We build floor-care products for a large appliance brand that reopens our price every year. It wants a battery robot that vacuums and mops in one pass and maps the home with lidar.

1. Volume is 300,000 a year. Works cost may be 95 euros at most, with 3% off each year.
2. It must run under furniture 105 mm above the floor, and pass and turn between chair legs 390 mm apart, bristles excepted. Mass empty: 4.7 kg at most.
3. Sealed suction of at least 3,800 Pa, room for 300 ml of dust, and sweeping at least 15 mm past its flank.
4. At least 200 ml of water. It may not drip in the dock, and must keep the wet mop off carpet.
5. Travel at 0.25 m/s or more, and cross a square door sill of 15 mm.
6. Map rooms 8 m long in the dark. Notice furniture on either side at a touch of 5 N or less. Stop at stairs, forwards and backwards.
7. Rated 14.4 V and 40 W, with 90 minutes of cleaning per charge and recharging within 8 hours.
8. It uses our present dock: 20 V, 1 A, on two sprung contacts 79 mm apart, 43 mm behind the robot's front edge and about 10 mm above the floor.
9. Plastics that house the battery or carry charging contacts must meet UL 94 V-0.
10. The owner empties, refills and clears hair without tools. A repair shop changes the battery with a screwdriver.

The maker moulds plastics and assembles. It has a toolroom with milling and turning, and regular suppliers for sheet metal, die casting, extrusion, springs, headed parts, rubber, foam, textiles, circuit boards, motors and cells.

## Design

**What the robot has to push and carry**

The machine comes to 4.19 kg. With 0.24 kg of water and 0.1 kg of dust it weighs 44 N, and one wheel may have to take all of it. Carpet drag at a tenth of the weight is 4.4 N, and I allow 2 N for the mop. The hard case is the sill. A wheel of 35 mm radius that climbs 15 mm under 18 N needs 18 × 0.0287 = 0.52 N m.

**Round, with the wheels on the middle line**

A square body sweeps dirt from corners better, but to turn within 390 mm it could be only 390/√2 = 276 mm wide. A round body of 353 mm turns in its own outline, provided both wheels stand on its middle line. Two side brushes reach about 80 mm from axes 120 mm off centre, so they sweep about 23.5 mm past the flank.

The rest follows from the dock and from balance. The charging pads and caster are at the front, with the battery across the body behind them. The roller lies ahead of the axle, the dust bin behind it, and blower and water tank at the rear. The bin lifts out under a lid and the tank pulls out backwards, so neither has to be removed to reach the other.

**Where the lidar looks out**

A lidar behind a slot in the bumper would save 17 mm of height but see only half the room. The 105 mm limit leaves space for a turret, so the head looks out above the lid, at 93.5 mm overall. A belt turns it 5:1 from a small brushed motor. A coil feeds it and an optical link returns the data, so no wire crosses the turning joint. Three pillars carry the turret's cap. Each is 4.8 mm thick at 31 mm radius and hides about 9 degrees.

**A moulded chassis**

A 1 mm steel pan would weigh about 0.76 kg against 0.33 kg for a 3 mm plastic floor. That brings the robot to 4.6 kg, and every boss, well and duct would still have to be added. At 300,000 a year one large mould pays, so bin well, battery bay and screw posts are all part of the chassis. Chassis, bottom cover and pad holders are PC-ABS V0; outer panels are ordinary PC-ABS. Arms, gear cases and wheel housings are PA6-GF30, which holds bearings and pins better. The main inside corners of the chassis get radii, and most edges where its mould halves pass each other lean 3.5 degrees or more.

**Wheels that drop 25 mm**

Each wheel hangs on an arm pivoted 55 mm ahead of the axle. A spring of about 12 N, to be tested, acts 39 mm above the pivot and presses the tyre down with 12 × 39/55 = 8.5 N. The robot's weight exceeds that, so on flat floor the arm rests on its upper stop. The arm's boss reaches into the hollow wheel and brings the first bronze bush within 4 mm of the tyre's middle.

Three gear stages give 53.8:1. At 0.3 m/s and 0.15 N m a wheel takes 1.3 W, or 1.8 W at the motor with 0.9 per mesh; the motor gives 4 W. Together the wheels push with 8.6 N against the 6.4 N above. The peak of 0.6 N m covers the sill's 0.52.

Brushless drives would last longer, but the price rules them out. Wheels, brushes and roller have brushed motors. Only the blower, at 24,500 rpm, is brushless. The twenty gears come from eleven moulds, and wheel and brush drives share one motor pinion. Nylon runs against acetal in every mesh.

**Roller and air path**

The roller floats on a pivot 46 mm ahead of it, sinks 1.6 mm and rises 4.8 mm, so it follows carpet and floor joints. It needs 0.07 N m at 1,200 rpm, which is 8.8 W. After three meshes that is all of its 12 W motor, so there is no reserve for long work on deep carpet. The controller must slow it there, or the motor must grow.

A silicone bellows joins the floating frame to the bin. Air passes the filter, a duct and the blower, and leaves at the left flank. The impeller is 58 mm across, so its tips run at 74 m/s; with a pressure coefficient of 0.65 that gives 0.65 × 1.2 × 74² = 4,300 Pa. It needs 22 W of a 28 W motor.

**Water only when asked**

A wick would be cheaper but drips in the dock. A small pump with a check valve sits in a dry compartment of the tank and feeds a gutter in the mop plate. The plate floats on two clips. It doesn't lift, so an ultrasonic sensor finds carpet and the route avoids it.

**Touching, falling and charging**

The bumper moves back 3.5 mm. Its pegs run in V slots, which centre it and turn a blow on a flank toward that side's switch. Two steel leaves add 0.26 N/mm each, or 1.8 N over the whole travel, above their preload. Six infrared sensors look down. The front pair is 24 mm ahead of the trailing caster's contact, which leaves 80 ms at 0.3 m/s. Just after reversing, the caster still points forward and the lead is only 6 mm. At 0.3 m/s that is 20 ms, too short to stop. So the motion controller must hold the first 80 mm forward after reversing to 0.07 m/s, which again leaves 80 ms; this rule isn't in the model yet. A long straight reverse leaves the caster almost on its dead point. If it starts 0.1 degrees off, it has by then swung to within 20 degrees of trailing, which takes 9 × ln(tan 89.95°/tan 10°) = 79 mm. Backwards, the rear pair leads the wheels by 68 mm, or 230 ms.

The pack is eight bought cells, 14.4 V and 5.2 Ah. The charging pads sit in holders screwed to the chassis, so the bottom cover comes off without a wire.

**Leads and order of assembly**

Leads run beside the bin well and over the wheel housings, with loops at arms, roller frame and bumper. Wheel, brush, roller and blower modules are built aside and go into the chassis. Then come the main board and its plugs, the top shell, the bumper with its strip, the battery and the bottom cover. Brushes, tank and mop go on last.

For a new battery, pull off brushes and tank and undo eight screws. Roller guard, caster wheel, brushes and bin come out by hand.

**Check against the brief**

1. Cost: not costed; that is due before release, for 95 euros and 3% less each year. Brushed drives, shared gear moulds and screws straight into moulded bosses serve it.
2. Height 93.5 mm (limit 105), diameter 353 mm (390), mass 4.19 kg (4.7): met.
3. Suction 4,300 Pa: to be tested. Dust: the bin's room is 24.3 cm² × 17.4 cm = 420 ml, less about 80 for filter cassette and finger recess, so 340 ml (at least 300): met. Sweep, 120 + 80 − 176.5 = 23.5 mm past the flank (15): met.
4. Water 240 ml (200): met. Dripping and carpet avoidance: to be tested.
5. Speed 0.3 m/s (0.25): met. Sill: to be tested. Torque suffices, but with both wheels against a square edge smooth tyres need a grip of 28.7/20 = 1.4, and rubber gives about 0.8. Going aslant doesn't help, as the free wheel only swings the robot round the stuck one. So the tyres have bars right across, 2.2 mm high, and the edge reaches up to 1.9 mm into the 4.1 mm gaps between them. It carries the wheel straight up, 53 to 55 degrees off the tyre's radius. A bar's flank faces 79 degrees off it, and so needs a grip of tan 26° = 0.49 at most. The caster, 11 mm in radius, can't roll up 15 mm; the cover's 45-degree nose and the domed fork must slide up. A sill less than about 30 mm wide has let the wheels down before the mop arrives, and catches its upright front edge. Plate and cloth need a ramp there.
6. Lidar range: the head is rated 10 m, but its light crosses the turret's window twice; whether 8 m remain is to be tested. Navigation must fill the three blind sectors as the robot turns. Touch force: missed at the turret, elsewhere to be tested. Stairs: to be tested.
7. Voltage: met. Power: missed with every drive at its rated load, since the motor shafts alone then give 39 W. As an average it is to be tested. The main board measures the pack's current and holds that average to 40 W by slowing the blower; how much suction that leaves has to be tested. Below 3,800 Pa, roller or blower needs a more efficient motor. At 40 W, 75 Wh last 112 minutes: to be tested. Charging at 1.03 A takes 5 hours plus the taper: to be tested.
8. Dock contacts, 79 mm apart, 43 mm behind the front edge and 10.2 mm up: met.
9. V-0 parts: met by material, if the grade is listed V-0 at 1.5 mm.
10. Service: met, though the pull that frees brushes and caster wheel is to be tested.

One more weakness is the turret, which stands above the bumper. A furniture edge between about 82 and 93 mm is seen by neither lidar nor bumper and catches the cap. I keep the turret for the all-round view. But the wheels push with 8.6 N, and at peak torque with up to 34 N, so the cap must give way and trip a switch at 5 N or less. Whether cap and pillars stand that peak has to be worked out. Still to be worked out are the switch with its lead, and a sprung seat on which cap, pillars and window yield from every side within the 3 mm between pillars and ranging head.

The model that follows still has a rigid cap, which holds up its release.

design.py (build123d, millimetres) builds the pieces and their assembly, and ends with product, the parts list, where each made piece names the folder of its shop programs. Its other words: bodies: what moves as one, the first standing still; joins: how the copies of a body hold; joints: a tree, each at 0 in the pose drawn; stops: copies that meet at the end of a range; couples: gears, screws, belts and cables; followers: pushed along until they touch; rolls: how it runs on the floor; springs: their two ends; cables: drawn only; order: each copy with the way it comes from, and how far; show: about six seconds of the product at work; along: threaded on before the wire is fixed; bends: pressed aside as the other moves; limbs: a latch, tab or flap that bends as part of its piece; yearly: how many are made in a year; spec: the ratings, loads, sizes and flows of such a product; drives: what moves each axis; tools: tool points with their payload. Part 1 of 5:

FILE: design.py
"""Robot vacuum and mop with a lidar turret. It faces -y; +x is its left side."""
import math
from functools import cache

from build123d import *


# ---------------------------------------------------------------- body
R = 176.5                       # at the bumper's lower edge
HEIGHT = 93.5
WALL = 3                        # of the chassis
SKIRT_T = 2.6
RIB = 2
CORNER, ROOT = WALL / 2, 0.8    # radii of inside corners, between walls and at the roots of ribs and posts
DRAFT = 0.7
SHUT_OFF = 3.5                  # lean of an edge at which the halves of a mould pass each other
LEAN = 1.5                      # of bumper and skirt
UNDER = 10                      # floor clearance
SKIRT_Z = 18
FLOOR_Z = 19                    # underside of the chassis floor
FLOOR_TOP = FLOOR_Z + WALL
FLOOR_R, FLANK_R = 164.5, 166.2
DECK_Z, DECK_TOP = 69.6, 73     # under the lid
DECK_FRONT_R = 151.3            # the bumper's lip stops on it, as its foot does on the chassis
LID_Z, LID_TOP = 73.2, 75.4
LID_HALF = (154, 152.5)
LID_Y = -2.7
SEAM_Y = -71.5
SEAM_GAP = 0.7
SHELL_Y = 2                     # where the skirt begins, behind the bumper
SHELL_POSTS = [(s * x, y) for x, y in ((80, -95), (156, 12), (76, 99.6)) for s in (1, -1)]
POST_TOP = 52
SHELL_Z = 20                    # its lower edge
GRILLE_SPAN = (15, 112.5)
GRILLE_ROWS = [30.5 + 5.5 * k for k in range(7)]
GRILLE_SLOT = 2.6
GRILLE_OPENINGS = [(20.5, 48.5), (51.2, 77.6), (80.2, 105.3)]
SIDES = (1, -1)

# ---------------------------------------------------------------- bumper
BUMPER_Y = -3
BUMPER_WALL = 4.6               # with the window's bed
BUMPER_TRAVEL, BUMPER_SWAY = 3.5, 1.5      # straight back, and to each side
WINDOW_Z = (27.2, 63.6)
WINDOW_Y = -14
WINDOW_T = 2
BADGE_HALF = 31
BADGE_TOP = 76.4
STRIP_Z = (17.8, 19.6)          # with its screws, it passes over a sill of 17
STRIP_R = (168.2, 173.2)
STRIP_TONGUE_Z = (16.6, 18.8)
STRIP_SCREW_R, STRIP_HEAD = 170.9, (3.8, 1.1)      # countersunk, ISO 7050
STRIP_BOSS_TOP, LIP_Z = 26, 69.2
STRIP_SCREW_ANGLES = [s * a for a in (10, 37, 63, 83) for s in SIDES]      # from dead ahead
STRIP_PEG = (158, -10)
INFRARED_ANGLES = (-76, -33, 0, 33, 76)
INFRARED_Z = 54
LEAF_Y, LEAF_Z, LEAF_T, LEAF_SCREW_X = -163, 43, 0.25, 9
LEAF_ROOT, LEAF_W, LEAF_ANGLE = (-3.5, 10), 8, 3
BUMP_SWITCH_ANGLE, BUMP_SWITCH_R, BUMP_SWITCH_Z = 27, 163.7, 31      # 0.5 off the bumper's wall
SWITCH_STROKE = 3               # of a microswitch, which trips at 0.6
SWITCH_PEG, SWITCH_SCREW = (-3.25, 1.5), (3.25, 1.5)       # the two holes of a microswitch

# ---------------------------------------------------------------- lid, keys and turret
HINGE_X, HINGE_Y, HINGE_Z, HINGE_W = 88, -84, 67.5, 12
LID_SWING = 100
STOP_SCREWS = [(HINGE_X + s * 13, -76.6) for s in SIDES]        # close beside each hinge arm, which stops under the panel's edge
PANEL_SCREWS = [(s * x, y) for x, y in (*STOP_SCREWS, (40, -136)) for s in SIDES]
BUTTON = (-65, -94)
BUTTON_HALF, BUTTON_PLAY = 10.3, 0.6      # free all round, and under the panel
LID_MAGNET, LID_MAGNET_SIZE, KEEPER_SIZE = (0, 92), (8, 2), (10, 0.8)
MAIN_SWITCH, RESET_KEY, LAMP = (-70, -24), (-88, -24), (-88, -42)
SWITCH_TRAVEL = 4
SWITCH_BOARD = (-94, -58, -50, -14)
SWITCH_BOARD_Z = 60
SWITCH_BOARD_SCREWS = [(-77, -44), (-63, -34.5)]
TOOL_Y = 118
TURRET_Y = -71
TURRET_HOLE = 43
CAP_HALF = 38
CAP_Z = 87.8
COLLAR_HALF = 52
TURRET_R = 36
PILLARS = [(31 * math.cos(math.radians(a)), 31 * math.sin(math.radians(a))) for a in (90, 210, 330)]
LIDAR_SCREWS = [(19.5, 36.5), (34, -25), (-34, -25)]
LIDAR_Z = 62                    # underside of its base
LIDAR_MOTOR = (-42, 25)
BELT_Z, BELT_D, HEAD_PULLEY_R, MOTOR_PULLEY_R = 67, 1.6, 25, 5
HEAD_SCREW_R = 20.5
CODE_R, CODE_TEETH, CODE_TOP = 20.25, 15, 67.6      # the ring that gives the head's bearing
INTERRUPTER = (2.6, 4.5)

# ---------------------------------------------------------------- underside
CASTER_Y, CASTER_WELL, CASTER_TRAIL, CASTER_R, CASTER_ROOF = -135, 48, 9, 11, 32
CASTER_PIN = (2.5, 26)
PAD_X, PAD_Y = 39.5, -133.5
PADS = [(s * PAD_X, PAD_Y) for s in SIDES]
PAD_SIZE, PAD_NOTCH, PAD_T = (17.6, 9.6, 0.8), (22, 13.6), 0.4
PAD_TAB, PAD_TAB_X, PAD_BEND = (4, 7), 9.84, 0.4
PAD_LEADS = [(s * 48.5, -132.5) for s in SIDES]
HOLDER_SIZE, HOLDER_FACE = (26.4, 16.4, 2.2), UNDER + 0.6
HOLDER_FLOOR, HOLDER_TOP = 13, FLOOR_Z + 0.8
CARPET = (-PAD_X, -118)
DROP_SENSORS = [(r, s * a) for r, a in ((157, 16.7), (158.5, 78.4), (161, 115)) for s in SIDES]        # radius, angle from dead ahead
COVER_SCREWS = [(s * x, y) for x, y in ((60.5, -130), (89.5, -68.5), (141, -60), (125, 46.5)) for s in SIDES]
SENSOR_BOARD = (22, 5.8, 1)
SENSOR_SLOT, CELL_X, LENS_Z = (25.4, 8.6, 2), 5.6, 16.3
COVER_T = 3.2
COVER_SEAT = 13.4
NOSE_HALF, NOSE_Z = 72, 17.6    # the cover's ramp for sills, and its upper edge
PORT = (52.5, 88, 19, 45)
SPEAKER = (-113, 54.4)
SPEAKER_HOLES = [(-111, 51.5), (-111, 58)]
TUB_HALF, TUB_FRONT, TUB_REAR = 99, 13, 79.5
TONGUE_HALF, TONGUE_REAR = 60, 147
BATTERY, BATTERY_Y, BATTERY_Z = (136, 37, 37), -87.5, 14
BAY_TOP = 54.2
HOOD_Z = 52.9
BOARD = (-71, 71, -148, -68)
BOARD_Z, BOARD_T = 55, 1.6
BOARD_SCREWS = [(s * x, y) for x, y in ((55, -116), (30, -132)) for s in SIDES]
BOARD_RESTS = [(s * x, -71) for x in (20, 66) for s in SIDES]
BATTERY_LEAD_Y = -80
# Sockets of the main board: the middle of the mouth, and the way it looks (None: upward).
SOCKETS = {"battery": (71, -83.5, 0), "blower": (-71, -81.5, 180), "left wheel": (71, -105, 0), "right wheel": (-71, -105, 180),
           "left brush": (61, -140, -51), "right brush": (-61, -140, -129), "left front": (43, -148, -90), "right front": (-43, -148, -90),
           "left side": (53, -101, None), "right side": (-53, -101, None), "bumper": (22, -148, -90), "carpet": (-22, -148, -90),
           "left pad": (5, -148, -90), "right pad": (-5, -148, -90), "presence": (-32, -68, 90),
           "roller": (14, -68, 90), "lidar": (-14, -68, 90), "switches": (-51, -68, 90), "pump": (-63, -68, 90)}
SWITCH_SOCKET = (-66, -50, -90)

# ---------------------------------------------------------------- wheel modules, left side
WHEEL_R, WHEEL_X, WHEEL_W, RIM_R = 35, 118, 24, 27.5
TREADS = 22
TYRE_STRETCH, TYRE_ROOM = 0.3, 1.6      # on the radius; stretched on, the tread grows by 0.23
WHEEL_BORE, WHEEL_BORE_Z = 4.9, (WHEEL_W / 2 + 1.2, 1.9)
ARM_X = (132, 133.5, 143.1, 144.6)     # case floor, gear room, cover
BUSH_X, BUSH_LENGTH = (119.5, 128.5), 5
AXLE_LENGTH, AXLE_HEX, AXLE_ACROSS, AXLE_FLANGE, AXLE_KNURL = 37, (25.8, 29.8), 7, (8.2, 0.8), (1, 10.5)
ARM_PIVOT = (-55, 26)
ARM_NECK = (6.4, 5.4)           # from the pivot's eye to the gear case
GEAR_PIN_X, GEAR_PIN_LENGTH = 131.2, 14
ARM_DROP = 26
TRAIN_RISE = 10
WHEEL_STAGES = [(0.5, 12, 44), (0.6, 12, 48), (0.8, 12, 44)]       # module, pinion, wheel
GATE_NOTCH = 0.6                # in a gear's hub: it keeps the gate's vestige under the running face
WHEEL_PLANES = (133.8, 138.5)
HOUSING = (95.6, 148.8, -73, 40)
HOUSING_TOP, HUMP_TOP = 62.5, 69.7
HOUSING_SCREWS = [(102, -77.5), (104, 44.5), (141, 44.5)]
SPRING_X, SPRING_Z, HORN_Y, ANCHOR_Y = 141.6, 65.3, -60, 30
DROP_SWITCH = (126, -41.8)      # the dropped arm presses it in by 1.7

# ---------------------------------------------------------------- side brushes
BRUSH = (120, -92)
BRUSH_R, SLEEVE_R, BRUSH_POSE = 80, 40, 41
TUFT_D, TUFT_DEPTH = 2.2, 7
BRUSH_SQUARE, BRUSH_SOCKET, BRUSH_BARB_Z, HUB_FLOOR, HUB_TOP = 4.5, 8.2, 9.2, 5.8, 10.6
SIDE_TRAIN = 38                 # it runs inward and ahead
SIDE_STAGES = [(0.5, 12, 40), (0.5, 12, 46), (0.5, 12, 52)]
SIDE_PLANES = (23.8, 28.3)
SIDE_TOP, SIDE_COVER_T, SIDE_SCREW_SEAT = 32.7, 2, 0.9
SIDE_SCREWS = [(23, 14), (23, -14)]

# ---------------------------------------------------------------- roller
ROLLER_X, ROLLER_Y, ROLLER_R = -5, -32, 19
ROLLER_HALF, CORE_R, CHEVRON = 83, 11, 6.5
ROLLER_TILT = 10                # to take it out
BLADE_T, BLADE_R = 1.5, 18.7
ROLLER_PEG, ROLLER_SOCKET = 6.6, 7      # squares, with the play for that tilt
INNER_BEARING, OUTER_BEARING = (12, 18, 4), (4, 7, 2.5)       # of the output gear: 6701 and MR74
CHAMBER_R = 20.3
FRAME_X = (-95, 81)
FRAME_Z, FRAME_T = 12, 2
FLOAT_PIVOT, FLOAT_X = (-78, 21), 78
SINK, FLOAT = 2, 6              # degrees: from the floor, the roller can sink 1.6 and rise 4.8
CAP_SCREW_X = 91.5
ROLLER_MOTOR = (-47, 52.4)
ROLLER_MODULES, ROLLER_TEETH = (0.5, 0.8), (12, 48, 14, 22, 26)        # pinion, compound gear, idler, output
ROLLER_PLANES = (82.8, 87)
GEAR_CASE_END, ROLLER_PIN_X = 91.6, 81.3
CASE_SCREWS = [(-56.5, 16.8), (-6.5, 16.8)]
GEAR_COVER_SCREWS = [(-56.5, 57.5), (-52.5, 27), (-17.5, 32.5)]
THROAT_RISE = 40                # the way from the roller's axis to the bin
THROAT = (66, 15)
THROAT_WALL, BELLOWS_WALL = 1.2, 0.6      # in its seats, and between them, where the floating frame bends it
THROAT_REACH = 40.5             # to the well's sloping wall
LATCH_X, LATCH_Y, LATCH_TRAVEL = 51, -1.5, 3.5
LATCH_SPRING, LATCH_PEG = (-14.7, -6.8, 10.1), 1.3      # the spring's seats on guard and latch, its height, and the length of its peg
WIRE_X, WIRE_Y = 28.3, 15.5
GUARD_TABS, SKIDS = (-60, 0, 60), (24.5, -30.5)

# ---------------------------------------------------------------- bin, blower and tank
WELL_HALF, WELL_FRONT, WELL_REAR = 91, -10, 64
BIN_Z, BIN_TOP, BIN_WALL = 14.8, 65.5, 2.5
HANDLE_Y, HANDLE_Z = 24, 70.3
FILTER_HALF, FILTER_Y, FILTER_DEPTH = 52, 45.1, 12.9
CATCH_X, CATCH_Z, CATCH_W, BARB_W = 90.15, 51.5, 13, 8     # clips of the bin's cover
FLAP, FLAP_HINGE, FLAP_SWING = (69, 19, 0.5), 3.5, 60
FLAP_REACH = THROAT_REACH + WALL + 1.2 + BIN_WALL
MAGNET, BIN_MAGNET, MOP_MAGNET = (6, 1.5), (-70, 30), (-70, 73)      # (x, z) and (x, y)
BLOWER_Y, SCROLL_Z, SCROLL_SPLIT, SCROLL_TOP = 108.5, 38, 48, 58
SCROLL_EARS = [(44, 12), (-45, 12)]
BLOWER_MOTOR_SCREWS = [(21 * math.cos(math.radians(a)), 21 * math.sin(math.radians(a))) for a in (30, 150, 270)]
INLET_SCREWS = [(s * 44, 84) for s in SIDES]
EXHAUST_Y = 81.75
BAY_HALF, BAY_ROOF, BAY_STEP = 127, 35, 107
TANK_R, TANK_SPLIT, TANK_TOP, TANK_WALL = 175.6, 20.6, 58, 2.5      # it holds 240 ml
TANK_BAND = 65                  # lower edge of the shell over the tank
TANK_ROOF = 62.5
TANK_TRAVEL = 110
TANK_LATCH_FLOOR, TANK_LATCH_TRAVEL = 36.8, 3.5
TANK_HOOK_Y, TANK_HOOK_R, TANK_CATCH, TANK_LEAD_IN = 168.4, 172.45, 2, 35      # the hook's front, its back, its depth of catch and its ramp
TANK_LATCH_SCREWS = [(s * 22, 161) for s in SIDES]
FILLER = (88, 123)
WELD_Z = TANK_SPLIT - 0.5       # rim and partition are welded at this one level
RAIL_X, LUG_Z, LUG_R = 123.7, 17, 169.6       # what the tank's ledge lies on
PARTITION_X = -74
GROMMET = (135, WELD_Z - 2.5)           # (y, z) in the partition
OUTLET, OUTLET_TURN, OUTLET_EAR = (-88, 110), 30, 13
PUMP = (-98, 118.5, 23)
CONTACTS = (-110, 98.5)
MOP_PEG = (111.5, 78)
MOP_HALF, MOP_FRONT, MOP_REAR, MOP_Z, MOP_T = 131, 61, 170, 3, 3
MOP_SINK, MOP_RISE = 1, 0.8     # the plate floats on its clips
MOP_SPRINGS, MOP_COIL = [(s * 70, 95) for s in SIDES], (8, 0.4)
CLIP_Y, CLIP_HALF, CLIP_LEGS, CLIP_FOOT, CLIP_FOOT_Z = 73.1, 8, 8.8, 23, (4.4, 7.2)
CLIP_BAR, CLIP_BARB = 5, 0.4    # the plate's bar between a clip's legs, and how far the clip hooks over it
HOOK_TAPES = [(s * 62, 128) for s in SIDES]

# Thread-forming screws: pilot, clearance and boss
PILOT, CLEAR, BOSS = 2.3, 3.2, 6.2
SMALL_PILOT, SMALL_CLEAR, SMALL_BOSS = 1.7, 2.5, 4.6
SWITCH_PILOT = 1.45
PIN_SEAT, HANDLE_SEAT = 1.98, 1.97      # for pins of 2
KEY_SQUARE = 2.4                # plunger of a 6 x 6 tactile switch


# ================================================================ sketches and features

def sin(a): return math.sin(math.radians(a))
def cos(a): return math.cos(math.radians(a))
def tan(a): return math.tan(math.radians(a))


def polar(r, a, centre=(0, 0)):
    return centre[0] + r * cos(a), centre[1] + r * sin(a)


def bearing_to(a, b):
    return math.degrees(math.atan2(b[1] - a[1], b[0] - a[0]))


def turned(point, centre, a):
    return polar(math.dist(point, centre), bearing_to(centre, point) + a, centre)


def ahead(r, a):
    """A place on the body, a degrees from dead ahead; its -y looks outward."""
    return Rot(0, 0, a) * Pos(0, -r)


def skin_r(z):
    return R - (z - SKIRT_Z) * tan(LEAN)


def rect(x0, x1, y0, y1, r=0):
    with BuildSketch() as s:
        with Locations(((x0 + x1) / 2, (y0 + y1) / 2)):
            RectangleRounded(abs(x1 - x0), abs(y1 - y0), r) if r else Rectangle(abs(x1 - x0), abs(y1 - y0))
    return s.sketch


def oblong(w, h, r=0, at=(0, 0)):
    return rect(at[0] - w / 2, at[0] + w / 2, at[1] - h / 2, at[1] + h / 2, r)


def disc(d, *centres):
    with BuildSketch() as s:
        with Locations(*(centres or [(0, 0)])):
            Circle(d / 2)
    return s.sketch


def poly(*corners):
    """A polygon; a third number rounds that corner."""
    points = [c[:2] for c in corners]
    clockwise = sum(a[0] * b[1] - a[1] * b[0] for a, b in zip(points, points[1:] + points[:1])) < 0
    with BuildSketch() as s:
        Polygon(*(points[::-1] if clockwise else points), align=None)
        for x, y, r in (c for c in corners if len(c) == 3):
            fillet(s.vertices().sort_by_distance((x, y, 0))[0], r)
    return s.sketch


def belted(*circles):
    """Circles (centre, radius), counter-clockwise, and the tangents round them."""
    pairs = list(zip(circles, circles[1:] + circles[:1]))
    normals = [bearing_to(a, b) - math.degrees(math.acos((ra - rb) / math.dist(a, b))) for (a, ra), (b, rb) in pairs]
    with BuildSketch() as s:
        with BuildLine():
            for k, ((a, ra), (b, rb)) in enumerate(pairs):
                start, span = normals[k - 1], (normals[k] - normals[k - 1]) % 360
                ThreePointArc(*[polar(ra, start + span * f, a) for f in (0, 0.5, 1)])
                Line(polar(ra, normals[k], a), polar(rb, normals[k], b))
        make_face()
    return s.sketch


def squircle(a, b=None, at=(0, 0), full=0.78, corner=0.7):
    """The rounded square of lid, cap and button: four flat arcs, blended at the corners."""
    b, (x, y) = b or a, at
    corners = [(x + i * full * a, y + j * full * b) for i, j in ((1, -1), (1, 1), (-1, 1), (-1, -1))]
    with BuildSketch() as s:
        with BuildLine():
            for k, middle in enumerate([(x + a, y), (x, y + b), (x - a, y), (x, y - b)]):
                ThreePointArc(corners[k], middle, corners[(k + 1) % 4])
        make_face()
        fillet(s.vertices(), corner * min(a, b))
    return s.sketch


def both(sketch):
    return sketch + sketch.mirror(Plane.YZ)


def prism(sketch, a, b, draft=None, along="z"):
    """The sketch drawn from level a to level b, narrowing by draft. Along x a sketch is (y, z), along y it is (x, z)."""
    plane, sign = {"x": (Plane.YZ, 1), "y": (Plane.XZ, -1), "z": (Plane.XY, 1)}[along]
    base, way = plane.offset(sign * a), plane.z_dir * math.copysign(1, sign * (b - a))
    draft = (DRAFT if abs(b - a) > 3 else 0) if draft is None else draft
    bodies = []
    for face in sketch.faces():
        body = extrude(base * face, amount=abs(b - a), dir=way, mode=Mode.PRIVATE).solid()
        sides = [f for f in body.faces() if abs(f.normal_at().dot(way)) < 1e-3]
        bodies.append(body.draft(sides, Plane(base.origin, z_dir=way), draft) if draft else body)
    return Part(Compound(bodies).wrapped)


def pad(sketch, a, b, draft=None, along="z"):
    add(prism(sketch, a, b, draft, along))


def pocket(sketch, a, b, draft=None, along="z"):
    add(prism(sketch, a, b, draft, along), mode=Mode.SUBTRACT)


def coved(sketch, a, b, r, draft=None):
    """A prism whose edges at level b are rounded: the room of a pocket with a radius in its corners."""
    bodies = prism(sketch, a, b, draft).solids()
    return Part(Compound([s.fillet(r, s.edges().filter_by_position(Axis.Z, b - 0.01, b + 0.01)) for s in bodies]).wrapped)


def hollow(sketch, a, b, r, draft=None):
    add(coved(sketch, a, b, r, draft), mode=Mode.SUBTRACT)


def corners_at(shape, points):
    """The edges of a shape that pass nearest to the points."""
    boxes = [(e, e.bounding_box(optimal=False)) for e in shape.edges()]
    near = lambda p: [e for e, box in boxes if all(low - 1.5 < v < high + 1.5 for low, v, high in zip(box.min, p, box.max))]
    return [min(near(p), key=lambda e: e.distance_to(p)) for p in points]


def blend(part, r, *points):
    """Rounds the corners at these points, each as far as it runs on smoothly."""
    fillet(corners_at(part, points), r)


def feet(shape, points):
    """The lower edges of the walls on which the points lie."""
    boxes = [(f, f.bounding_box(optimal=False)) for f in shape.faces()]
    near = lambda p: [f for f, box in boxes if all(low - 0.5 < v < high + 0.5 for low, v, high in zip(box.min, p, box.max))]
    walls = [min(near(p), key=lambda f: f.distance_to(p)) for p in points]
    return [e for f in walls for e in f.edges() if abs(e.tangent_at().Z) < 0.8 and e.center().Z < f.bounding_box().max.Z - 1]


def paired(*points):
    return [(s * x, y, z) for x, y, z in points for s in SIDES]


def trim(sketch, a, b, draft=0, along="z"):
    add(prism(sketch, a, b, draft, along), mode=Mode.INTERSECT)


def holes(d, centres, a, b, along="z"):
    pocket(disc(d, *centres), a, b, 0, along)


def pilots(d, centres, mouth, bottom, along="z"):
    """Cored holes for thread-forming screws."""
    pocket(disc(d + 0.06, *centres), mouth, bottom, 0.5, along)


def spun(*corners, start=0, arc=360):
    """A profile (r, z) turned about z."""
    return revolve((Plane.XZ * poly(*corners).face()).rotate(Axis.Z, start), Axis.Z, arc, mode=Mode.PRIVATE)


def cone(inset):
    """All that lies further inside the skin than inset."""
    return spun((0, 0), (skin_r(0) - inset, 0), (skin_r(100) - inset, 100), (0, 100), start=90)


def gear(module, teeth, shift):
    """An involute spur gear of 20 degrees, with a tooth on +x and 0.16 module of backlash in a pair."""
    pitch = module * teeth / 2
    base, root, tip = pitch * cos(20), pitch - (1.25 - shift) * module, pitch + (0.95 + shift) * module
    involute = lambda r: math.tan(math.acos(base / r)) - math.acos(base / r)
    half = lambda r: math.degrees((math.pi / 2 + 2 * shift * tan(20) - 0.08) / teeth + involute(pitch) - involute(max(r, base)))
    edges, step = [], 360 / teeth
    for k in range(teeth):
        up, down = ([(*polar(r, k * step + s * half(r)), 0) for r in (root, (root + tip) / 2, tip)] for s in (-1, 1))
        edges += [Edge.make_three_point_arc(*up), Edge.make_line(up[2], down[2]), Edge.make_three_point_arc(*down[::-1]),
                  Edge.make_line(down[0], (*polar(root, (k + 1) * step - half(root)), 0))]
    return Sketch([Face(Wire(edges))])


def meshing(a, teeth_a, phase_a, b, teeth_b):
    """The turn of the gear at b that sets its teeth into those of the gear at a."""
    way = bearing_to(a, b)
    return way + 180 + 180 / teeth_b - (phase_a - way) * teeth_a / teeth_b


def train(stages):
    """Distances of the shafts from the output, motor first."""
    return [sum(m * (p + w) / 2 for m, p, w in stages[k:]) for k in range(len(stages) + 1)]


def phases(stages, centres, first=0):
    turns = [first]
    for (m, p, w), a, b in zip(stages, centres, centres[1:]):
        turns.append(meshing(a, p, turns[-1], b, w))
    return turns


def crossing(a, ra, b, rb):
    """The point ra from a and rb from b, left of the way from a to b."""
    d = math.dist(a, b)
    return polar(ra, bearing_to(a, b) + math.degrees(math.acos((ra * ra + d * d - rb * rb) / (2 * ra * d))), a)


def on_arm(u, v=0):
    """(y, z) of a point u along the wheel's gear train from the axle and v above it."""
    return polar(v, 90 - TRAIN_RISE, polar(u, 180 - TRAIN_RISE, (0, WHEEL_R)))


def on_throat(t, v=0):
    """(y, z) of a point t along the throat from the roller's axis and v above it."""
    return polar(v, 90 + THROAT_RISE, polar(t, THROAT_RISE, ROLLER_AXIS))


def side_place(s):
    return Location((s * BRUSH[0], BRUSH[1], 0), (0, 0, 180 + SIDE_TRAIN if s > 0 else -SIDE_TRAIN))


def plan(place, point):
    return tuple((place * Pos(*point)).position)[:2]


ROLLER_AXIS = (ROLLER_Y, ROLLER_R)
WHEEL_SHAFTS = [on_arm(u) for u in train(WHEEL_STAGES)]
WHEEL_MOTOR_SCREWS = [on_arm(train(WHEEL_STAGES)[0], s * 8.5) for s in SIDES]
ARM_SCREWS = [on_arm(u, s * v) for u, v in ((62, 6.5), (-14, 17)) for s in SIDES]
SIDE_SHAFTS = [(u, 0) for u in train(SIDE_STAGES)]
SIDE_MOTOR_SCREWS = [(SIDE_SHAFTS[0][0], s * 8.5) for s in SIDES]
ROLLER_COMPOUND = polar(ROLLER_MODULES[0] * sum(ROLLER_TEETH[:2]) / 2, -21, ROLLER_MOTOR)
ROLLER_IDLER = crossing(ROLLER_AXIS, ROLLER_MODULES[1] * sum(ROLLER_TEETH[3:]) / 2, ROLLER_COMPOUND, ROLLER_MODULES[1] * sum(ROLLER_TEETH[2:4]) / 2)
ROLLER_MOTOR_SCREWS = [polar(8, a, ROLLER_MOTOR) for a in (69, 249)]
LIDAR_MOTOR_SCREWS = [polar(8.5, a, LIDAR_MOTOR) for a in (150, 330)]
OUTLET_SCREWS = [polar(OUTLET_EAR, OUTLET_TURN + a, OUTLET) for a in (0, 180)]
THROAT_PLACE = Plane((0, *ROLLER_AXIS), x_dir=(1, 0, 0), z_dir=(0, cos(THROAT_RISE), sin(THROAT_RISE))).location
TURRET = Pos(0, TURRET_Y)
BLOWER = Pos(0, BLOWER_Y)


# ================================================================ top shell, lid and turret

def grille_cutter(spans, rows):
    slots = [rect(a, b, z - GRILLE_SLOT / 2, z + GRILLE_SLOT / 2, GRILLE_SLOT / 2 - 0.05) for a, b in spans for z in rows]
    return prism(Sketch([s.face() for s in slots]), 120, 190, 0, "x")


def bumper_room():
    return prism(poly((-190, -190), (190, -190), (190, SHELL_Y + 9), (171, SHELL_Y + 0.6), (-171, SHELL_Y + 0.6), (-190, SHELL_Y + 9)) - disc(2 * DECK_FRONT_R), SKIRT_Z - 1, 76)


def tank_room(top=TANK_BAND):
    return prism(oblong(2 * BAY_HALF + 1.6, 100, at=(0, 150)), SKIRT_Z - 1, top)


def make_top_shell():
    with BuildPart() as p:
        add(spun((0, DECK_TOP), (140, DECK_TOP), (152, 71.4), (161, 71.4, 14), (169, 74.2, 3), (171.5, 74.2, 2), (skin_r(69), 69, 2), (skin_r(SHELL_Z), SHELL_Z, 1),
                 (skin_r(SHELL_Z) - SKIRT_T, SHELL_Z), (skin_r(68) - SKIRT_T, 68), (170.2, 71.4), (169.4, 71.4), (161.3, 68.6), (152, 68.6), (140, DECK_Z), (0, DECK_Z), start=-90))
        add([bumper_room(), tank_room()], mode=Mode.SUBTRACT)
        # Grooves on both sides; the left ones are open for the exhaust
        grooves = grille_cutter([GRILLE_SPAN], GRILLE_ROWS) - cone(0.9)
        add([grooves, grooves.mirror(Plane.YZ)], mode=Mode.SUBTRACT)
        add(grille_cutter(GRILLE_OPENINGS, GRILLE_ROWS[1:-1]) - cone(SKIRT_T + 1), mode=Mode.SUBTRACT)
        pocket(rect(-WELL_HALF, WELL_HALF, WELL_FRONT + 1, WELL_REAR + 0.4, 2) + oblong(2 * WELL_HALF + 8, CATCH_W + 2, 1, (0, HANDLE_Y)), DECK_TOP, DECK_Z)
        pocket(both(oblong(WHEEL_W + 8, 38, 3, (WHEEL_X, 0))) + rect(79, 96, -60, -41, 3) + both(Pos(*DROP_SWITCH) * disc(6, SWITCH_SCREW)),
               DECK_Z, 2 * WHEEL_R + TYRE_ROOM, SHUT_OFF)     # clears the tyres, the roller's gears and two screws
        # Ribs under the deck
        pad(both(rect(153, 155, 20, 56) + rect(96, 160, 57, 59) + oblong(RIB, 34, at=(62, 86))) & disc(2 * 162), 70.5, 66.5)
        pad(both(oblong(RIB, 38, at=(18, -128))) + rect(-60, 60, -13.5, -11.5) + rect(-104, -50, 76, 78), DECK_Z + 0.5, 64)
        pad((both(rect(68, 126, 111, 113) + rect(40, 42, 148, 163) + rect(80, 82, 113, 146) + rect(104, 106, 113, 128)) + rect(-75, 75, 150, 152)) & disc(2 * 166), 71.2, TANK_ROOF + WALL + 0.2)
        # Seat of the turret's collar, with sleeves down to the lidar
        sleeves = [plan(TURRET, c) for c in LIDAR_SCREWS]
        pad(disc(9.6, *sleeves), DECK_Z, LIDAR_Z + 1.8)
        pocket(squircle(COLLAR_HALF + 0.3, at=(0, TURRET_Y)), DECK_TOP, 71.2)
        holes(69, [(0, TURRET_Y)], DECK_TOP, 69)
        pocket(disc(6.8, *sleeves), 71.2, LIDAR_Z)
        # Hinge slots, and saddles for the pins
        pad(both(oblong(HINGE_W + 11.4, 5.8, at=(HINGE_X, HINGE_Y))), DECK_Z, HINGE_Z - 3, SHUT_OFF)
        pad(oblong(RIB, 21, at=(HINGE_X - HINGE_W / 2 - 1.6, HINGE_Y + 6.5)), DECK_Z, 50, 0.5)      # keeps the battery's lead off the goose neck
        pocket(both(rect(HINGE_X - HINGE_W / 2 - 0.8, HINGE_X + HINGE_W / 2 + 0.8, HINGE_Y - 5.2, HINGE_Y + 32.2)), DECK_TOP, HINGE_Z - 4, SHUT_OFF)
        pocket(both(oblong(20.4, 2.2, at=(HINGE_X, HINGE_Y))), DECK_TOP, HINGE_Z - 1, 0.5)
        # Recess of the cleaning tool
        pad(oblong(89, 29, 4, (0, TOOL_Y)), DECK_Z, 67.2)
        pocket(oblong(84.4, 24.4, 2, (0, TOOL_Y)), DECK_TOP, 69.5)
        # Bosses and openings
        pad(disc(BOSS + 0.4, *SHELL_POSTS[:2], *SHELL_POSTS[4:]), DECK_Z, POST_TOP)
        pad(disc(BOSS + 0.4, *SHELL_POSTS[2:4]), 69.5, POST_TOP)
        pocket(disc(PILOT + 0.1, *SHELL_POSTS), POST_TOP, 69, 0.5)
        pad(disc(SMALL_BOSS, *SWITCH_BOARD_SCREWS), DECK_Z, SWITCH_BOARD_Z + BOARD_T)
        pilots(SMALL_PILOT, SWITCH_BOARD_SCREWS, SWITCH_BOARD_Z + BOARD_T, DECK_Z)
        pad(disc(8.4, *PANEL_SCREWS) + both(Sketch() + [rect(x - 4.8, x + 4.8, HINGE_Y + 2, y + 4.4) for x, y in STOP_SCREWS]), DECK_Z + 0.5, 65.5)
        pocket(disc(5.3, *PANEL_SCREWS), DECK_TOP, 67)
        holes(SMALL_CLEAR, PANEL_SCREWS, 65, 68)
        pad(oblong(RIB, 20, at=(105, EXHAUST_Y)) + oblong(RIB, 20, at=(44.8, EXHAUST_Y)), DECK_Z, 57.85)      # hold the exhaust duct down and on the blower
        pocket(disc(LID_MAGNET_SIZE[0] + 0.1, LID_MAGNET), DECK_TOP, DECK_TOP - LID_MAGNET_SIZE[1])
        pocket(squircle(BUTTON_HALF + 1.4 + BUTTON_PLAY, at=BUTTON), DECK_TOP, DECK_Z)
        pocket(oblong(16.6 + SWITCH_TRAVEL, 11.6, 1.5, MAIN_SWITCH), DECK_TOP, DECK_Z)
        pocket(disc(5.2, RESET_KEY) + disc(2.5, LAMP), DECK_TOP, DECK_Z)
    return p.part


def top_plate(y0, y1):
    """Lid and front panel are cut from one rounded square."""
    with BuildPart() as p:
        pad(squircle(*LID_HALF, at=(0, LID_Y), full=0.752, corner=0.8), LID_Z, LID_TOP)
        pocket(squircle(TURRET_HOLE, at=(0, TURRET_Y)), LID_Z, LID_TOP)
        fillet(p.edges().group_by(Axis.Z)[-1], 0.8)
        trim(rect(-R, R, y0, y1), LID_Z - 1, LID_TOP + 1)
    return p.part


def make_lid():
    edge = SEAM_Y + SEAM_GAP / 2
    with BuildPart() as p:
        add(top_plate(edge, R))
        pocket(poly((edge - 0.2, LID_Z + 1.4), (edge - 0.2, LID_Z - 0.2), (edge + 1.4, LID_Z - 0.2)), -R, R, 0, "x")     # swings clear of the panel
        pocket(both(oblong(HINGE_W + 0.2, 17.2, at=(HINGE_X, HINGE_Y + 23))), LID_Z, LID_Z + 0.8)       # locates the hinge arms
        pad(disc(6, (70, 105), (-70, 105)), LID_Z, DECK_TOP)        # feet
        pocket(disc(KEEPER_SIZE[0] + 0.2, LID_MAGNET), LID_Z, DECK_TOP + 0.1 + KEEPER_SIZE[1])
    return p.part


def make_lid_keeper():
    """The magnet under it holds the lid, and with it bin and tool, when the robot is turned over.."""
    with BuildPart() as p:
        pad(disc(KEEPER_SIZE[0]), 0, KEEPER_SIZE[1])
    return p.part


def make_hinge_arm():
    """A goose neck about the hinge pin, with a foot that is welded under the lid."""
    reach = math.hypot(SEAM_Y - SEAM_GAP / 2 - HINGE_Y, LID_Z - HINGE_Z)
    spoke = bearing_to((HINGE_Y, HINGE_Z), (SEAM_Y - SEAM_GAP / 2, LID_Z)) - math.degrees(math.asin(2 / reach)) - LID_SWING
    foot = LID_Z + 0.8 - HINGE_Z
    with BuildPart() as p:
        neck = (disc(39.4) - disc(31.4)) & poly((0, 0), polar(30, spoke - 6), (30, -30), (30, foot), (0, foot))
        section = neck + Rot(0, 0, spoke) * rect(0, 17.5, -2, 2) + disc(5.6) + poly((15.5, foot), (15.5, foot - 4.4), (20, foot - 4.4), (31.5, foot - 1.6), (31.5, foot))
        for s in SIDES:
            pad(section, 0, s * HINGE_W / 2, 1, "x")
        for s in SIDES:
            pocket(disc(2.08), 0, s * HINGE_W / 2, -DRAFT, "x")
    return p.part


def make_front_panel():
    with BuildPart() as p:
        add(top_plate(-R, SEAM_Y - SEAM_GAP / 2))
        pocket(squircle(BUTTON_HALF + BUTTON_PLAY, at=BUTTON), LID_TOP, LID_Z)
        pad(disc(SMALL_BOSS + 0.2, *PANEL_SCREWS), LID_Z, 67)
        pilots(SMALL_PILOT, PANEL_SCREWS, 67, LID_Z)
        pad(both(oblong(3, 1.7, at=(HINGE_X - 8.4, HINGE_Y)) + oblong(3, 1.7, at=(HINGE_X + 8.4, HINGE_Y))), LID_Z, HINGE_Z + 1)      # hold the hinge pins down
    return p.part


def make_button():
    flange = LID_Z - BUTTON_PLAY
    with BuildPart() as p:
        pad(squircle(BUTTON_HALF), flange, LID_TOP)
        pad(squircle(BUTTON_HALF + 1.4), flange, flange - 1.4)
        pocket(squircle(BUTTON_HALF - 0.7) - squircle(BUTTON_HALF - 1.4), LID_TOP, LID_TOP - 0.4)
        pocket(squircle(BUTTON_HALF - 1.6), flange - 1.4, LID_Z)
        pad(disc(5.2), LID_Z, BOARD_Z + BOARD_T + 5)        # stem
        pocket(oblong(KEY_SQUARE - 0.03, KEY_SQUARE - 0.03), BOARD_Z + BOARD_T + 5, LID_Z - 1, 0.5)
    return p.part


def make_reset_key():
    foot = SWITCH_BOARD_Z + BOARD_T + 5
    with BuildPart() as p:
        pad(disc(6.6), foot, DECK_Z - 0.2, DRAFT)       # keeps it under the deck
        pad(disc(4.7), DECK_Z - 0.2, DECK_TOP - 0.2)
        pocket(oblong(KEY_SQUARE - 0.03, KEY_SQUARE - 0.03), foot, DECK_TOP - 1.6, 0.5)
    return p.part


def make_switch_slider():
    with BuildPart() as p:
        pad(oblong(16, 11, 1.2), 70.6, 72.2)
        pad(oblong(2, 9), 72.2, 73)
        pad(oblong(6, 6), 70.6, 68.2)
        pocket(oblong(2.95, 2.95), 68.2, 71, 0)
    return p.part


def make_cleaning_tool():
    with BuildPart() as p:
        pad(rect(-42, 26, -12, 12, 2.5), 0, 3)
        pocket(poly((-43, 4), (-36, -2), (-34, 0), (-43, 9)) + oblong(2.4, 12, 1.1, (18, 0)), 0, 3)
        for k in range(7):      # comb
            pad(oblong(16, 1.6, at=(32, 3.2 * (k - 3))), 0, 2)
    return p.part


def make_turret_collar():
    with BuildPart() as p:
        pad(squircle(COLLAR_HALF), 71.2, DECK_TOP)
        add(spun((0, 72), (45, 72), (45, DECK_TOP - 0.1), (39.8, DECK_TOP + 0.2, 5), (37, 76.6), (TURRET_R + 0.15, 76.6), (TURRET_R + 0.15, 75.6), (0, 75.6)))
        add(spun((0, 71), (39.5, 71), (35.5, 74), (28, 74), (28, 77), (0, 77)), mode=Mode.SUBTRACT)
        holes(SMALL_CLEAR, PILLARS, 73, 77)
        pad(disc(BOSS + 0.2, *LIDAR_SCREWS), 71.4, LIDAR_Z + 1.9)
        pilots(PILOT, LIDAR_SCREWS, LIDAR_Z + 1.9, 71.9)
    return p.part


def make_turret_window():
    with BuildPart() as p:
        add(spun((TURRET_R, 75.6), (TURRET_R - 0.25, 91), (TURRET_R - 1.75, 91), (TURRET_R - 1.5, 75.6)))
    return p.part


def make_turret_cap():
    with BuildPart() as p:
        pad(squircle(CAP_HALF), CAP_Z + 1.5, CAP_Z, 8)
        pad(squircle(CAP_HALF), CAP_Z + 1.5, HEIGHT, 22)
        pocket(squircle(CAP_HALF - 2.3), HEIGHT, HEIGHT - 0.5)
        pocket(disc(2 * TURRET_R + 0.1), CAP_Z, 91, 1)
        pad(disc(SMALL_BOSS + 0.2, *PILLARS), 91, 75.6)
        pilots(SMALL_PILOT, PILLARS, 75.6, 84)
    return p.part


def cap_insert_outline():
    return squircle(CAP_HALF - 2.5)


def make_cap_insert():
    with BuildPart() as p:
        pad(cap_insert_outline(), 0, 0.5)
    return p.part


# ================================================================ bumper

def window_body(play, proud):
    low, high = WINDOW_Z[0] + play, WINDOW_Z[1] - play
    bed = WINDOW_T - play / 2
    band = spun((skin_r(low) - bed, low + 0.4), (skin_r(low) + proud, low - 0.24 * proud), (skin_r(high) + proud, high + 0.24 * proud), (skin_r(high) - bed, high - 0.4), start=180, arc=180)
    return band & prism(poly((-190, low - 0.5), (WINDOW_Y - play, low - 0.5, 7), (WINDOW_Y - play - 0.6, high + 0.5, 5), (-190, high + 0.5)), -190, 190, 0, "x")


def badge_outline(grow):
    with BuildSketch() as s:
        add((disc(2 * (170.7 + grow)) - disc(2 * (160.7 - grow))) & poly((BADGE_HALF + 1 + grow, -150), (-BADGE_HALF - 1 - grow, -150), (-BADGE_HALF + 1 - grow, -180), (BADGE_HALF - 1 + grow, -180)))
        fillet(s.vertices().filter_by(lambda v: abs(v.X) > 20), 1.5 + grow)
    return s.sketch


def strip_screw_places():
    return [plan(ahead(STRIP_SCREW_R, a), (0, 0)) for a in STRIP_SCREW_ANGLES]


def infrared_opening(a):
    """From the front, or on a flank from the side, so that it leaves no feather edge."""
    if abs(a) > 45:
        return prism(oblong(11, 6, 1.5, (-173 * cos(a), INFRARED_Z)), math.copysign(210, a), math.copysign(150, a), DRAFT, "x")
    return prism(oblong(9 * cos(a) + 1.5, 5, 1, (173 * sin(a), INFRARED_Z)), -190, -20, 0, "y")


def behind_bumper():
    return prism(poly((-210, 30), (210, 30), (210, BUMPER_Y - 7), (190, BUMPER_Y - 7), (172, BUMPER_Y), (-172, BUMPER_Y), (-190, BUMPER_Y - 7), (-210, BUMPER_Y - 7)), SKIRT_Z - 1, 77)

def make_bumper():
    with BuildPart() as p:
        add(spun((R, SKIRT_Z, 1.5), (skin_r(67.5), 67.5, 1.5), (172.9, 69.4), (172.5, 75.8, 1.2), (169.8, 75.8, 1), (165, 72.6, 12), (155.5, 71.2), (155.5, LIP_Z), (165.3, 70.4),
                 (170.2, 72.8), (170.4, 67.2), (skin_r(65.5) - BUMPER_WALL, 65.5), (skin_r(26) - BUMPER_WALL, 26), (R - 3.2, SKIRT_Z), start=180, arc=180))
        add(behind_bumper(), mode=Mode.SUBTRACT)
        # Plinth of the badge, cored from below
        pad(badge_outline(1), 71, BADGE_TOP)
        pocket(badge_outline(-1), 68, 73.6)
        pocket(badge_outline(0.1), BADGE_TOP, BADGE_TOP - 1.1)
        add(window_body(0, 1), mode=Mode.SUBTRACT)
        # Openings behind the window
        add([infrared_opening(a) for a in INFRARED_ANGLES], mode=Mode.SUBTRACT)
        for a in STRIP_SCREW_ANGLES:
            add(ahead(STRIP_SCREW_R, a) * prism(belted(((0, 0), 2.2), ((0, -2.2), 1.6)), STRIP_Z[1], STRIP_BOSS_TOP, -DRAFT))
            add(ahead(STRIP_SCREW_R, a) * prism(disc(4.64) & rect(-3, 3, -1, 3), LIP_Z - 0.1, 74, -DRAFT))
        pilots(SMALL_PILOT, strip_screw_places(), STRIP_Z[1], STRIP_BOSS_TOP - 1.2)
    return p.part


def make_bumper_window():
    with BuildPart() as p:
        add(window_body(0.15, 0))
    return p.part


def make_badge():
    with BuildPart() as p:
        pad(badge_outline(0), BADGE_TOP - 1.1, BADGE_TOP)
    return p.part


def make_bumper_strip():
    with BuildPart() as p:
        pad((disc(2 * STRIP_R[1]) - disc(2 * STRIP_R[0])) & rect(-R, R, -R, BUMPER_Y - 0.5), *STRIP_Z, 11)      # it leans as the bumper's foot does
        pocket(rect(-20, 20, -R, 0.5 - STRIP_R[1]), *STRIP_Z, 0)       # a flat, on which the gate's vestige clears the bumper
        # Tongues between chassis and bottom cover; pegs hold the bumper in
        pad(both(rect(STRIP_PEG[0] - 4, 171, STRIP_PEG[1] - 4, STRIP_PEG[1] + 4, 1) + ahead(164.5, 30) * oblong(10, 14, 1)), *STRIP_TONGUE_Z)
        pad(both(disc(4, STRIP_PEG)), STRIP_TONGUE_Z[1], FLOOR_TOP + 0.7)
        holes(SMALL_CLEAR, strip_screw_places(), *STRIP_Z)
        r, depth = STRIP_HEAD[0] / 2 + 0.05, STRIP_HEAD[1]
        countersink = spun((0, -1), (r, -1), (r, depth + 1.1 - r), (1.1, depth), (0, depth))
        add([Pos(*c, STRIP_Z[0]) * countersink for c in strip_screw_places()], mode=Mode.SUBTRACT)
    return p.part


def leaf_arm():
    """From the bend to the tip, which is drawn a little into the bumper's wall."""
    bend, wall = Vector(LEAF_SCREW_X + LEAF_ROOT[1], LEAF_T - LEAF_Y), skin_r(LEAF_Z) - BUMPER_WALL + 0.15
    along = bend.dot(Vector(polar(1, LEAF_ANGLE)))
    return math.sqrt(along ** 2 + wall ** 2 - bend.length ** 2) - along


def make_leaf_spring():
    """Its root lies on the chassis's tower.."""
    (end, bend), tip = LEAF_ROOT, polar(leaf_arm(), LEAF_ANGLE, (LEAF_ROOT[1], 0))
    with BuildPart() as p:
        pad(poly((end, 0), (bend, 0), tip, polar(LEAF_T, 90 + LEAF_ANGLE, tip), (bend, LEAF_T), (end, LEAF_T)), -LEAF_W / 2, LEAF_W / 2, 0, "y")
        trim(rect(end, tip[0], -LEAF_W / 2, LEAF_W / 2, 1), -1, 9)
        holes(SMALL_CLEAR, [(0, 0)], 0, LEAF_T)
    return p.part


# ================================================================ chassis and bottom cover

def tongue(grow, front):
    """The chassis's tail, round which the tank lies."""
    with BuildSketch() as s:
        add(disc(2 * (92 + grow), (0, TONGUE_REAR - 92)) & rect(-TONGUE_HALF - grow, TONGUE_HALF + grow, front, R))
        fillet(s.vertices().filter_by(lambda v: v.Y > 115 and abs(v.X) > 30), 12 + grow)
    return s.sketch


def well_wall(inset, top, lean=0.25):
    """The front of the bin well in (y, z), top first: it leans out over the roller."""
    slope = lambda y: (y, ROLLER_R + (THROAT_REACH + inset - (y - ROLLER_Y) * cos(THROAT_RISE)) / sin(THROAT_RISE))
    return [(WELL_FRONT + inset - lean, top), slope(WELL_FRONT + inset), slope(TUB_FRONT + inset - 0.25)]


def drop_sensor_plans(w, h, r):
    return Sketch([(ahead(*at) * oblong(w, h, r)).face() for at in DROP_SENSORS])


def wheel_opening():
    return poly((104.5, -46), (131, -46), (131, -50), (147.2, -50), (147.2, 23), (131.5, 23), (131.5, 37), (104.5, 37))


def peg_slot():
    """Its V centres the bumper, and turns a blow on the flank toward that side's switch.."""
    corners = [(0, 0), (BUMPER_SWAY, BUMPER_SWAY), (BUMPER_SWAY, BUMPER_TRAVEL), (-BUMPER_SWAY, BUMPER_TRAVEL), (-BUMPER_SWAY, BUMPER_SWAY)]
    return belted(*[((STRIP_PEG[0] + x, STRIP_PEG[1] + y + 0.2), 2.2) for x, y in corners])


def tank_lugs(grow):
    return both(rect(RAIL_X - grow, 134 + grow, BAY_STEP + 1.5 - grow, R) + rect(BAY_HALF + 0.4 - grow, 134 + grow, 98 - grow, R)) & disc(2 * (LUG_R + grow))


def holder_outline(grow):
    """Of a charging pad's holder; its notch clears the carpet sensor."""
    w, h, r = HOLDER_SIZE
    return oblong(w + 2 * grow, h + 2 * grow, r + grow) - disc(17.8 - 2 * grow, (0, CARPET[1] - PAD_Y))


def rim_wall():
    """Round the floor behind bumper and skirt, with gaps at the brush drives, the bumper's switches and sensors, and the exhaust.."""
    sector = lambda a, b: poly((0, 0), polar(260, a - 90), polar(260, (a + b) / 2 - 90), polar(260, b - 90))
    ring = lambda r: disc(2 * r) - disc(2 * (r - WALL))
    front = ring(FLOOR_R - 0.6) & (sector(7.7, 11.4) + sector(30.5, 37))
    return both(front + (ring(FLANK_R - 0.1) & (sector(67, 72.5) + sector(83.5, 90.5)))) + (ring(171) & (sector(-128, -92) + sector(92, 107)))


def round_chassis(p):
    """Radii in the corners that take knocks and the weight of pack, bin and tank.."""
    floor, roof, well, tail = UNDER + WALL, BAY_ROOF + WALL, WELL_HALF - 0.3, TONGUE_HALF + 0.3
    rim = lambda r, *angles: [(*polar(r - WALL, a - 90), FLOOR_TOP) for a in angles]
    pack = BATTERY_Y - BATTERY[1] / 2 - 0.7 - WALL
    # Bin well and the bay's low roof: less than half a wall, for the port plugs and the tank
    blend(p, 1.2, (0, TUB_FRONT + WALL, floor), *paired((65, WELL_REAR, floor), (well, 54, floor), (well, WELL_REAR, 40), (well, 4.4, 43.3), (well, TUB_FRONT + WALL, 24), (well, WELL_FRONT + WALL, 63)))
    blend(p, 1, *paired((BAY_HALF, 85, BAY_ROOF), (80, TUB_REAR, BAY_ROOF), (tail, 93, BAY_ROOF), (113, WELL_REAR, BAY_ROOF), (TUB_HALF, 72, BAY_ROOF),
                        (tail, TUB_REAR, 22), (BAY_HALF, WELL_REAR, 28), (TUB_HALF, WELL_REAR, 28)))
    # Tub and tail, and the bay's roof and walls; on the right, Hall switch, contacts and speaker stand in some of these corners
    blend(p, CORNER, (0, TONGUE_REAR - WALL, floor), (76, TUB_REAR - WALL, floor), (67, WELL_REAR + WALL + 0.6, floor), *paired((TUB_HALF - WALL, TUB_REAR - WALL, 25)))
    blend(p, CORNER, (0, TONGUE_REAR + 0.6, TANK_ROOF), *paired((90, BAY_STEP, TANK_ROOF)))
    blend(p, CORNER, *paired((BAY_HALF + WALL, 83, FLOOR_TOP)), (113, WELL_REAR - WALL, FLOOR_TOP), (103, BAY_STEP - 3.8, roof))
    # Hood, battery bay and rim
    blend(p, CORNER, (0, -65.4, HOOD_Z), (0, WELL_FRONT + 2.4, HOOD_Z), (0, WELL_FRONT, HOOD_Z + WALL), *paired((50, pack, FLOOR_TOP)))
    blend(p, CORNER, *paired(*rim(FLOOR_R - 0.6, 9.5, 34), *rim(FLANK_R - 0.1, 70, 87)), *rim(171, 100, -100))
    # Posts and ribs
    blend(p, ROOT, *[(x, y + 5.7, FLOOR_TOP) for x, y in SHELL_POSTS[:4]], *[(x, BLOWER_Y + y + 3.4, floor) for x, y in SCROLL_EARS], (4.5, CASTER_Y, CASTER_ROOF + WALL))
    blend(p, ROOT, *paired((45, -125.5, FLOOR_TOP), (50, -123.5, FLOOR_TOP), (44, -139.6, FLOOR_TOP), (68.6, -121, FLOOR_TOP), (84, -86, FLOOR_TOP)),
          *[(x, y, roof) for x in (-75, -110) for y in (86, 88.4)], (-126.6, 74, roof))
    # Screw bosses, the shorter ribs, and the corners where ribs meet
    hanging = [(x + BOSS / 2, y, FLOOR_Z) for x, y in [*HOUSING_SCREWS, *COVER_SCREWS] if x > TUB_HALF or 0 < x < 70]
    bosses = [(BOARD_SCREWS[0][0] - BOSS / 2, BOARD_SCREWS[0][1], FLOOR_TOP), (INLET_SCREWS[0][0] + BOSS / 2, INLET_SCREWS[0][1], floor)]
    ribs = [(71.6, -96, FLOOR_Z), (TUB_HALF, 39, FLOOR_Z), *[(x, y, FLOOR_TOP) for x, y in ((21.9, -150.7), (22.8, -109.7), (153.5, 48.6), (153.5, 46), (33, -116.6), (65.1, -136))]]
    upright = [(161.7, 46.2, 40), (32.3, -137.1, 36), (33.1, -109.6, 34), (33.1, -123.6, 34), (66.1, -123.6, 34)]
    blend(p, ROOT, *paired(*hanging, *bosses, *ribs, *upright), (-76, 93.9, roof),
          *[(x, y, 48) for x, y in ((-93.9, 103.3), (-91.7, 103.3), (-126.7, 88.3), (-93.9, 88.3), (-93.9, 86.1))])
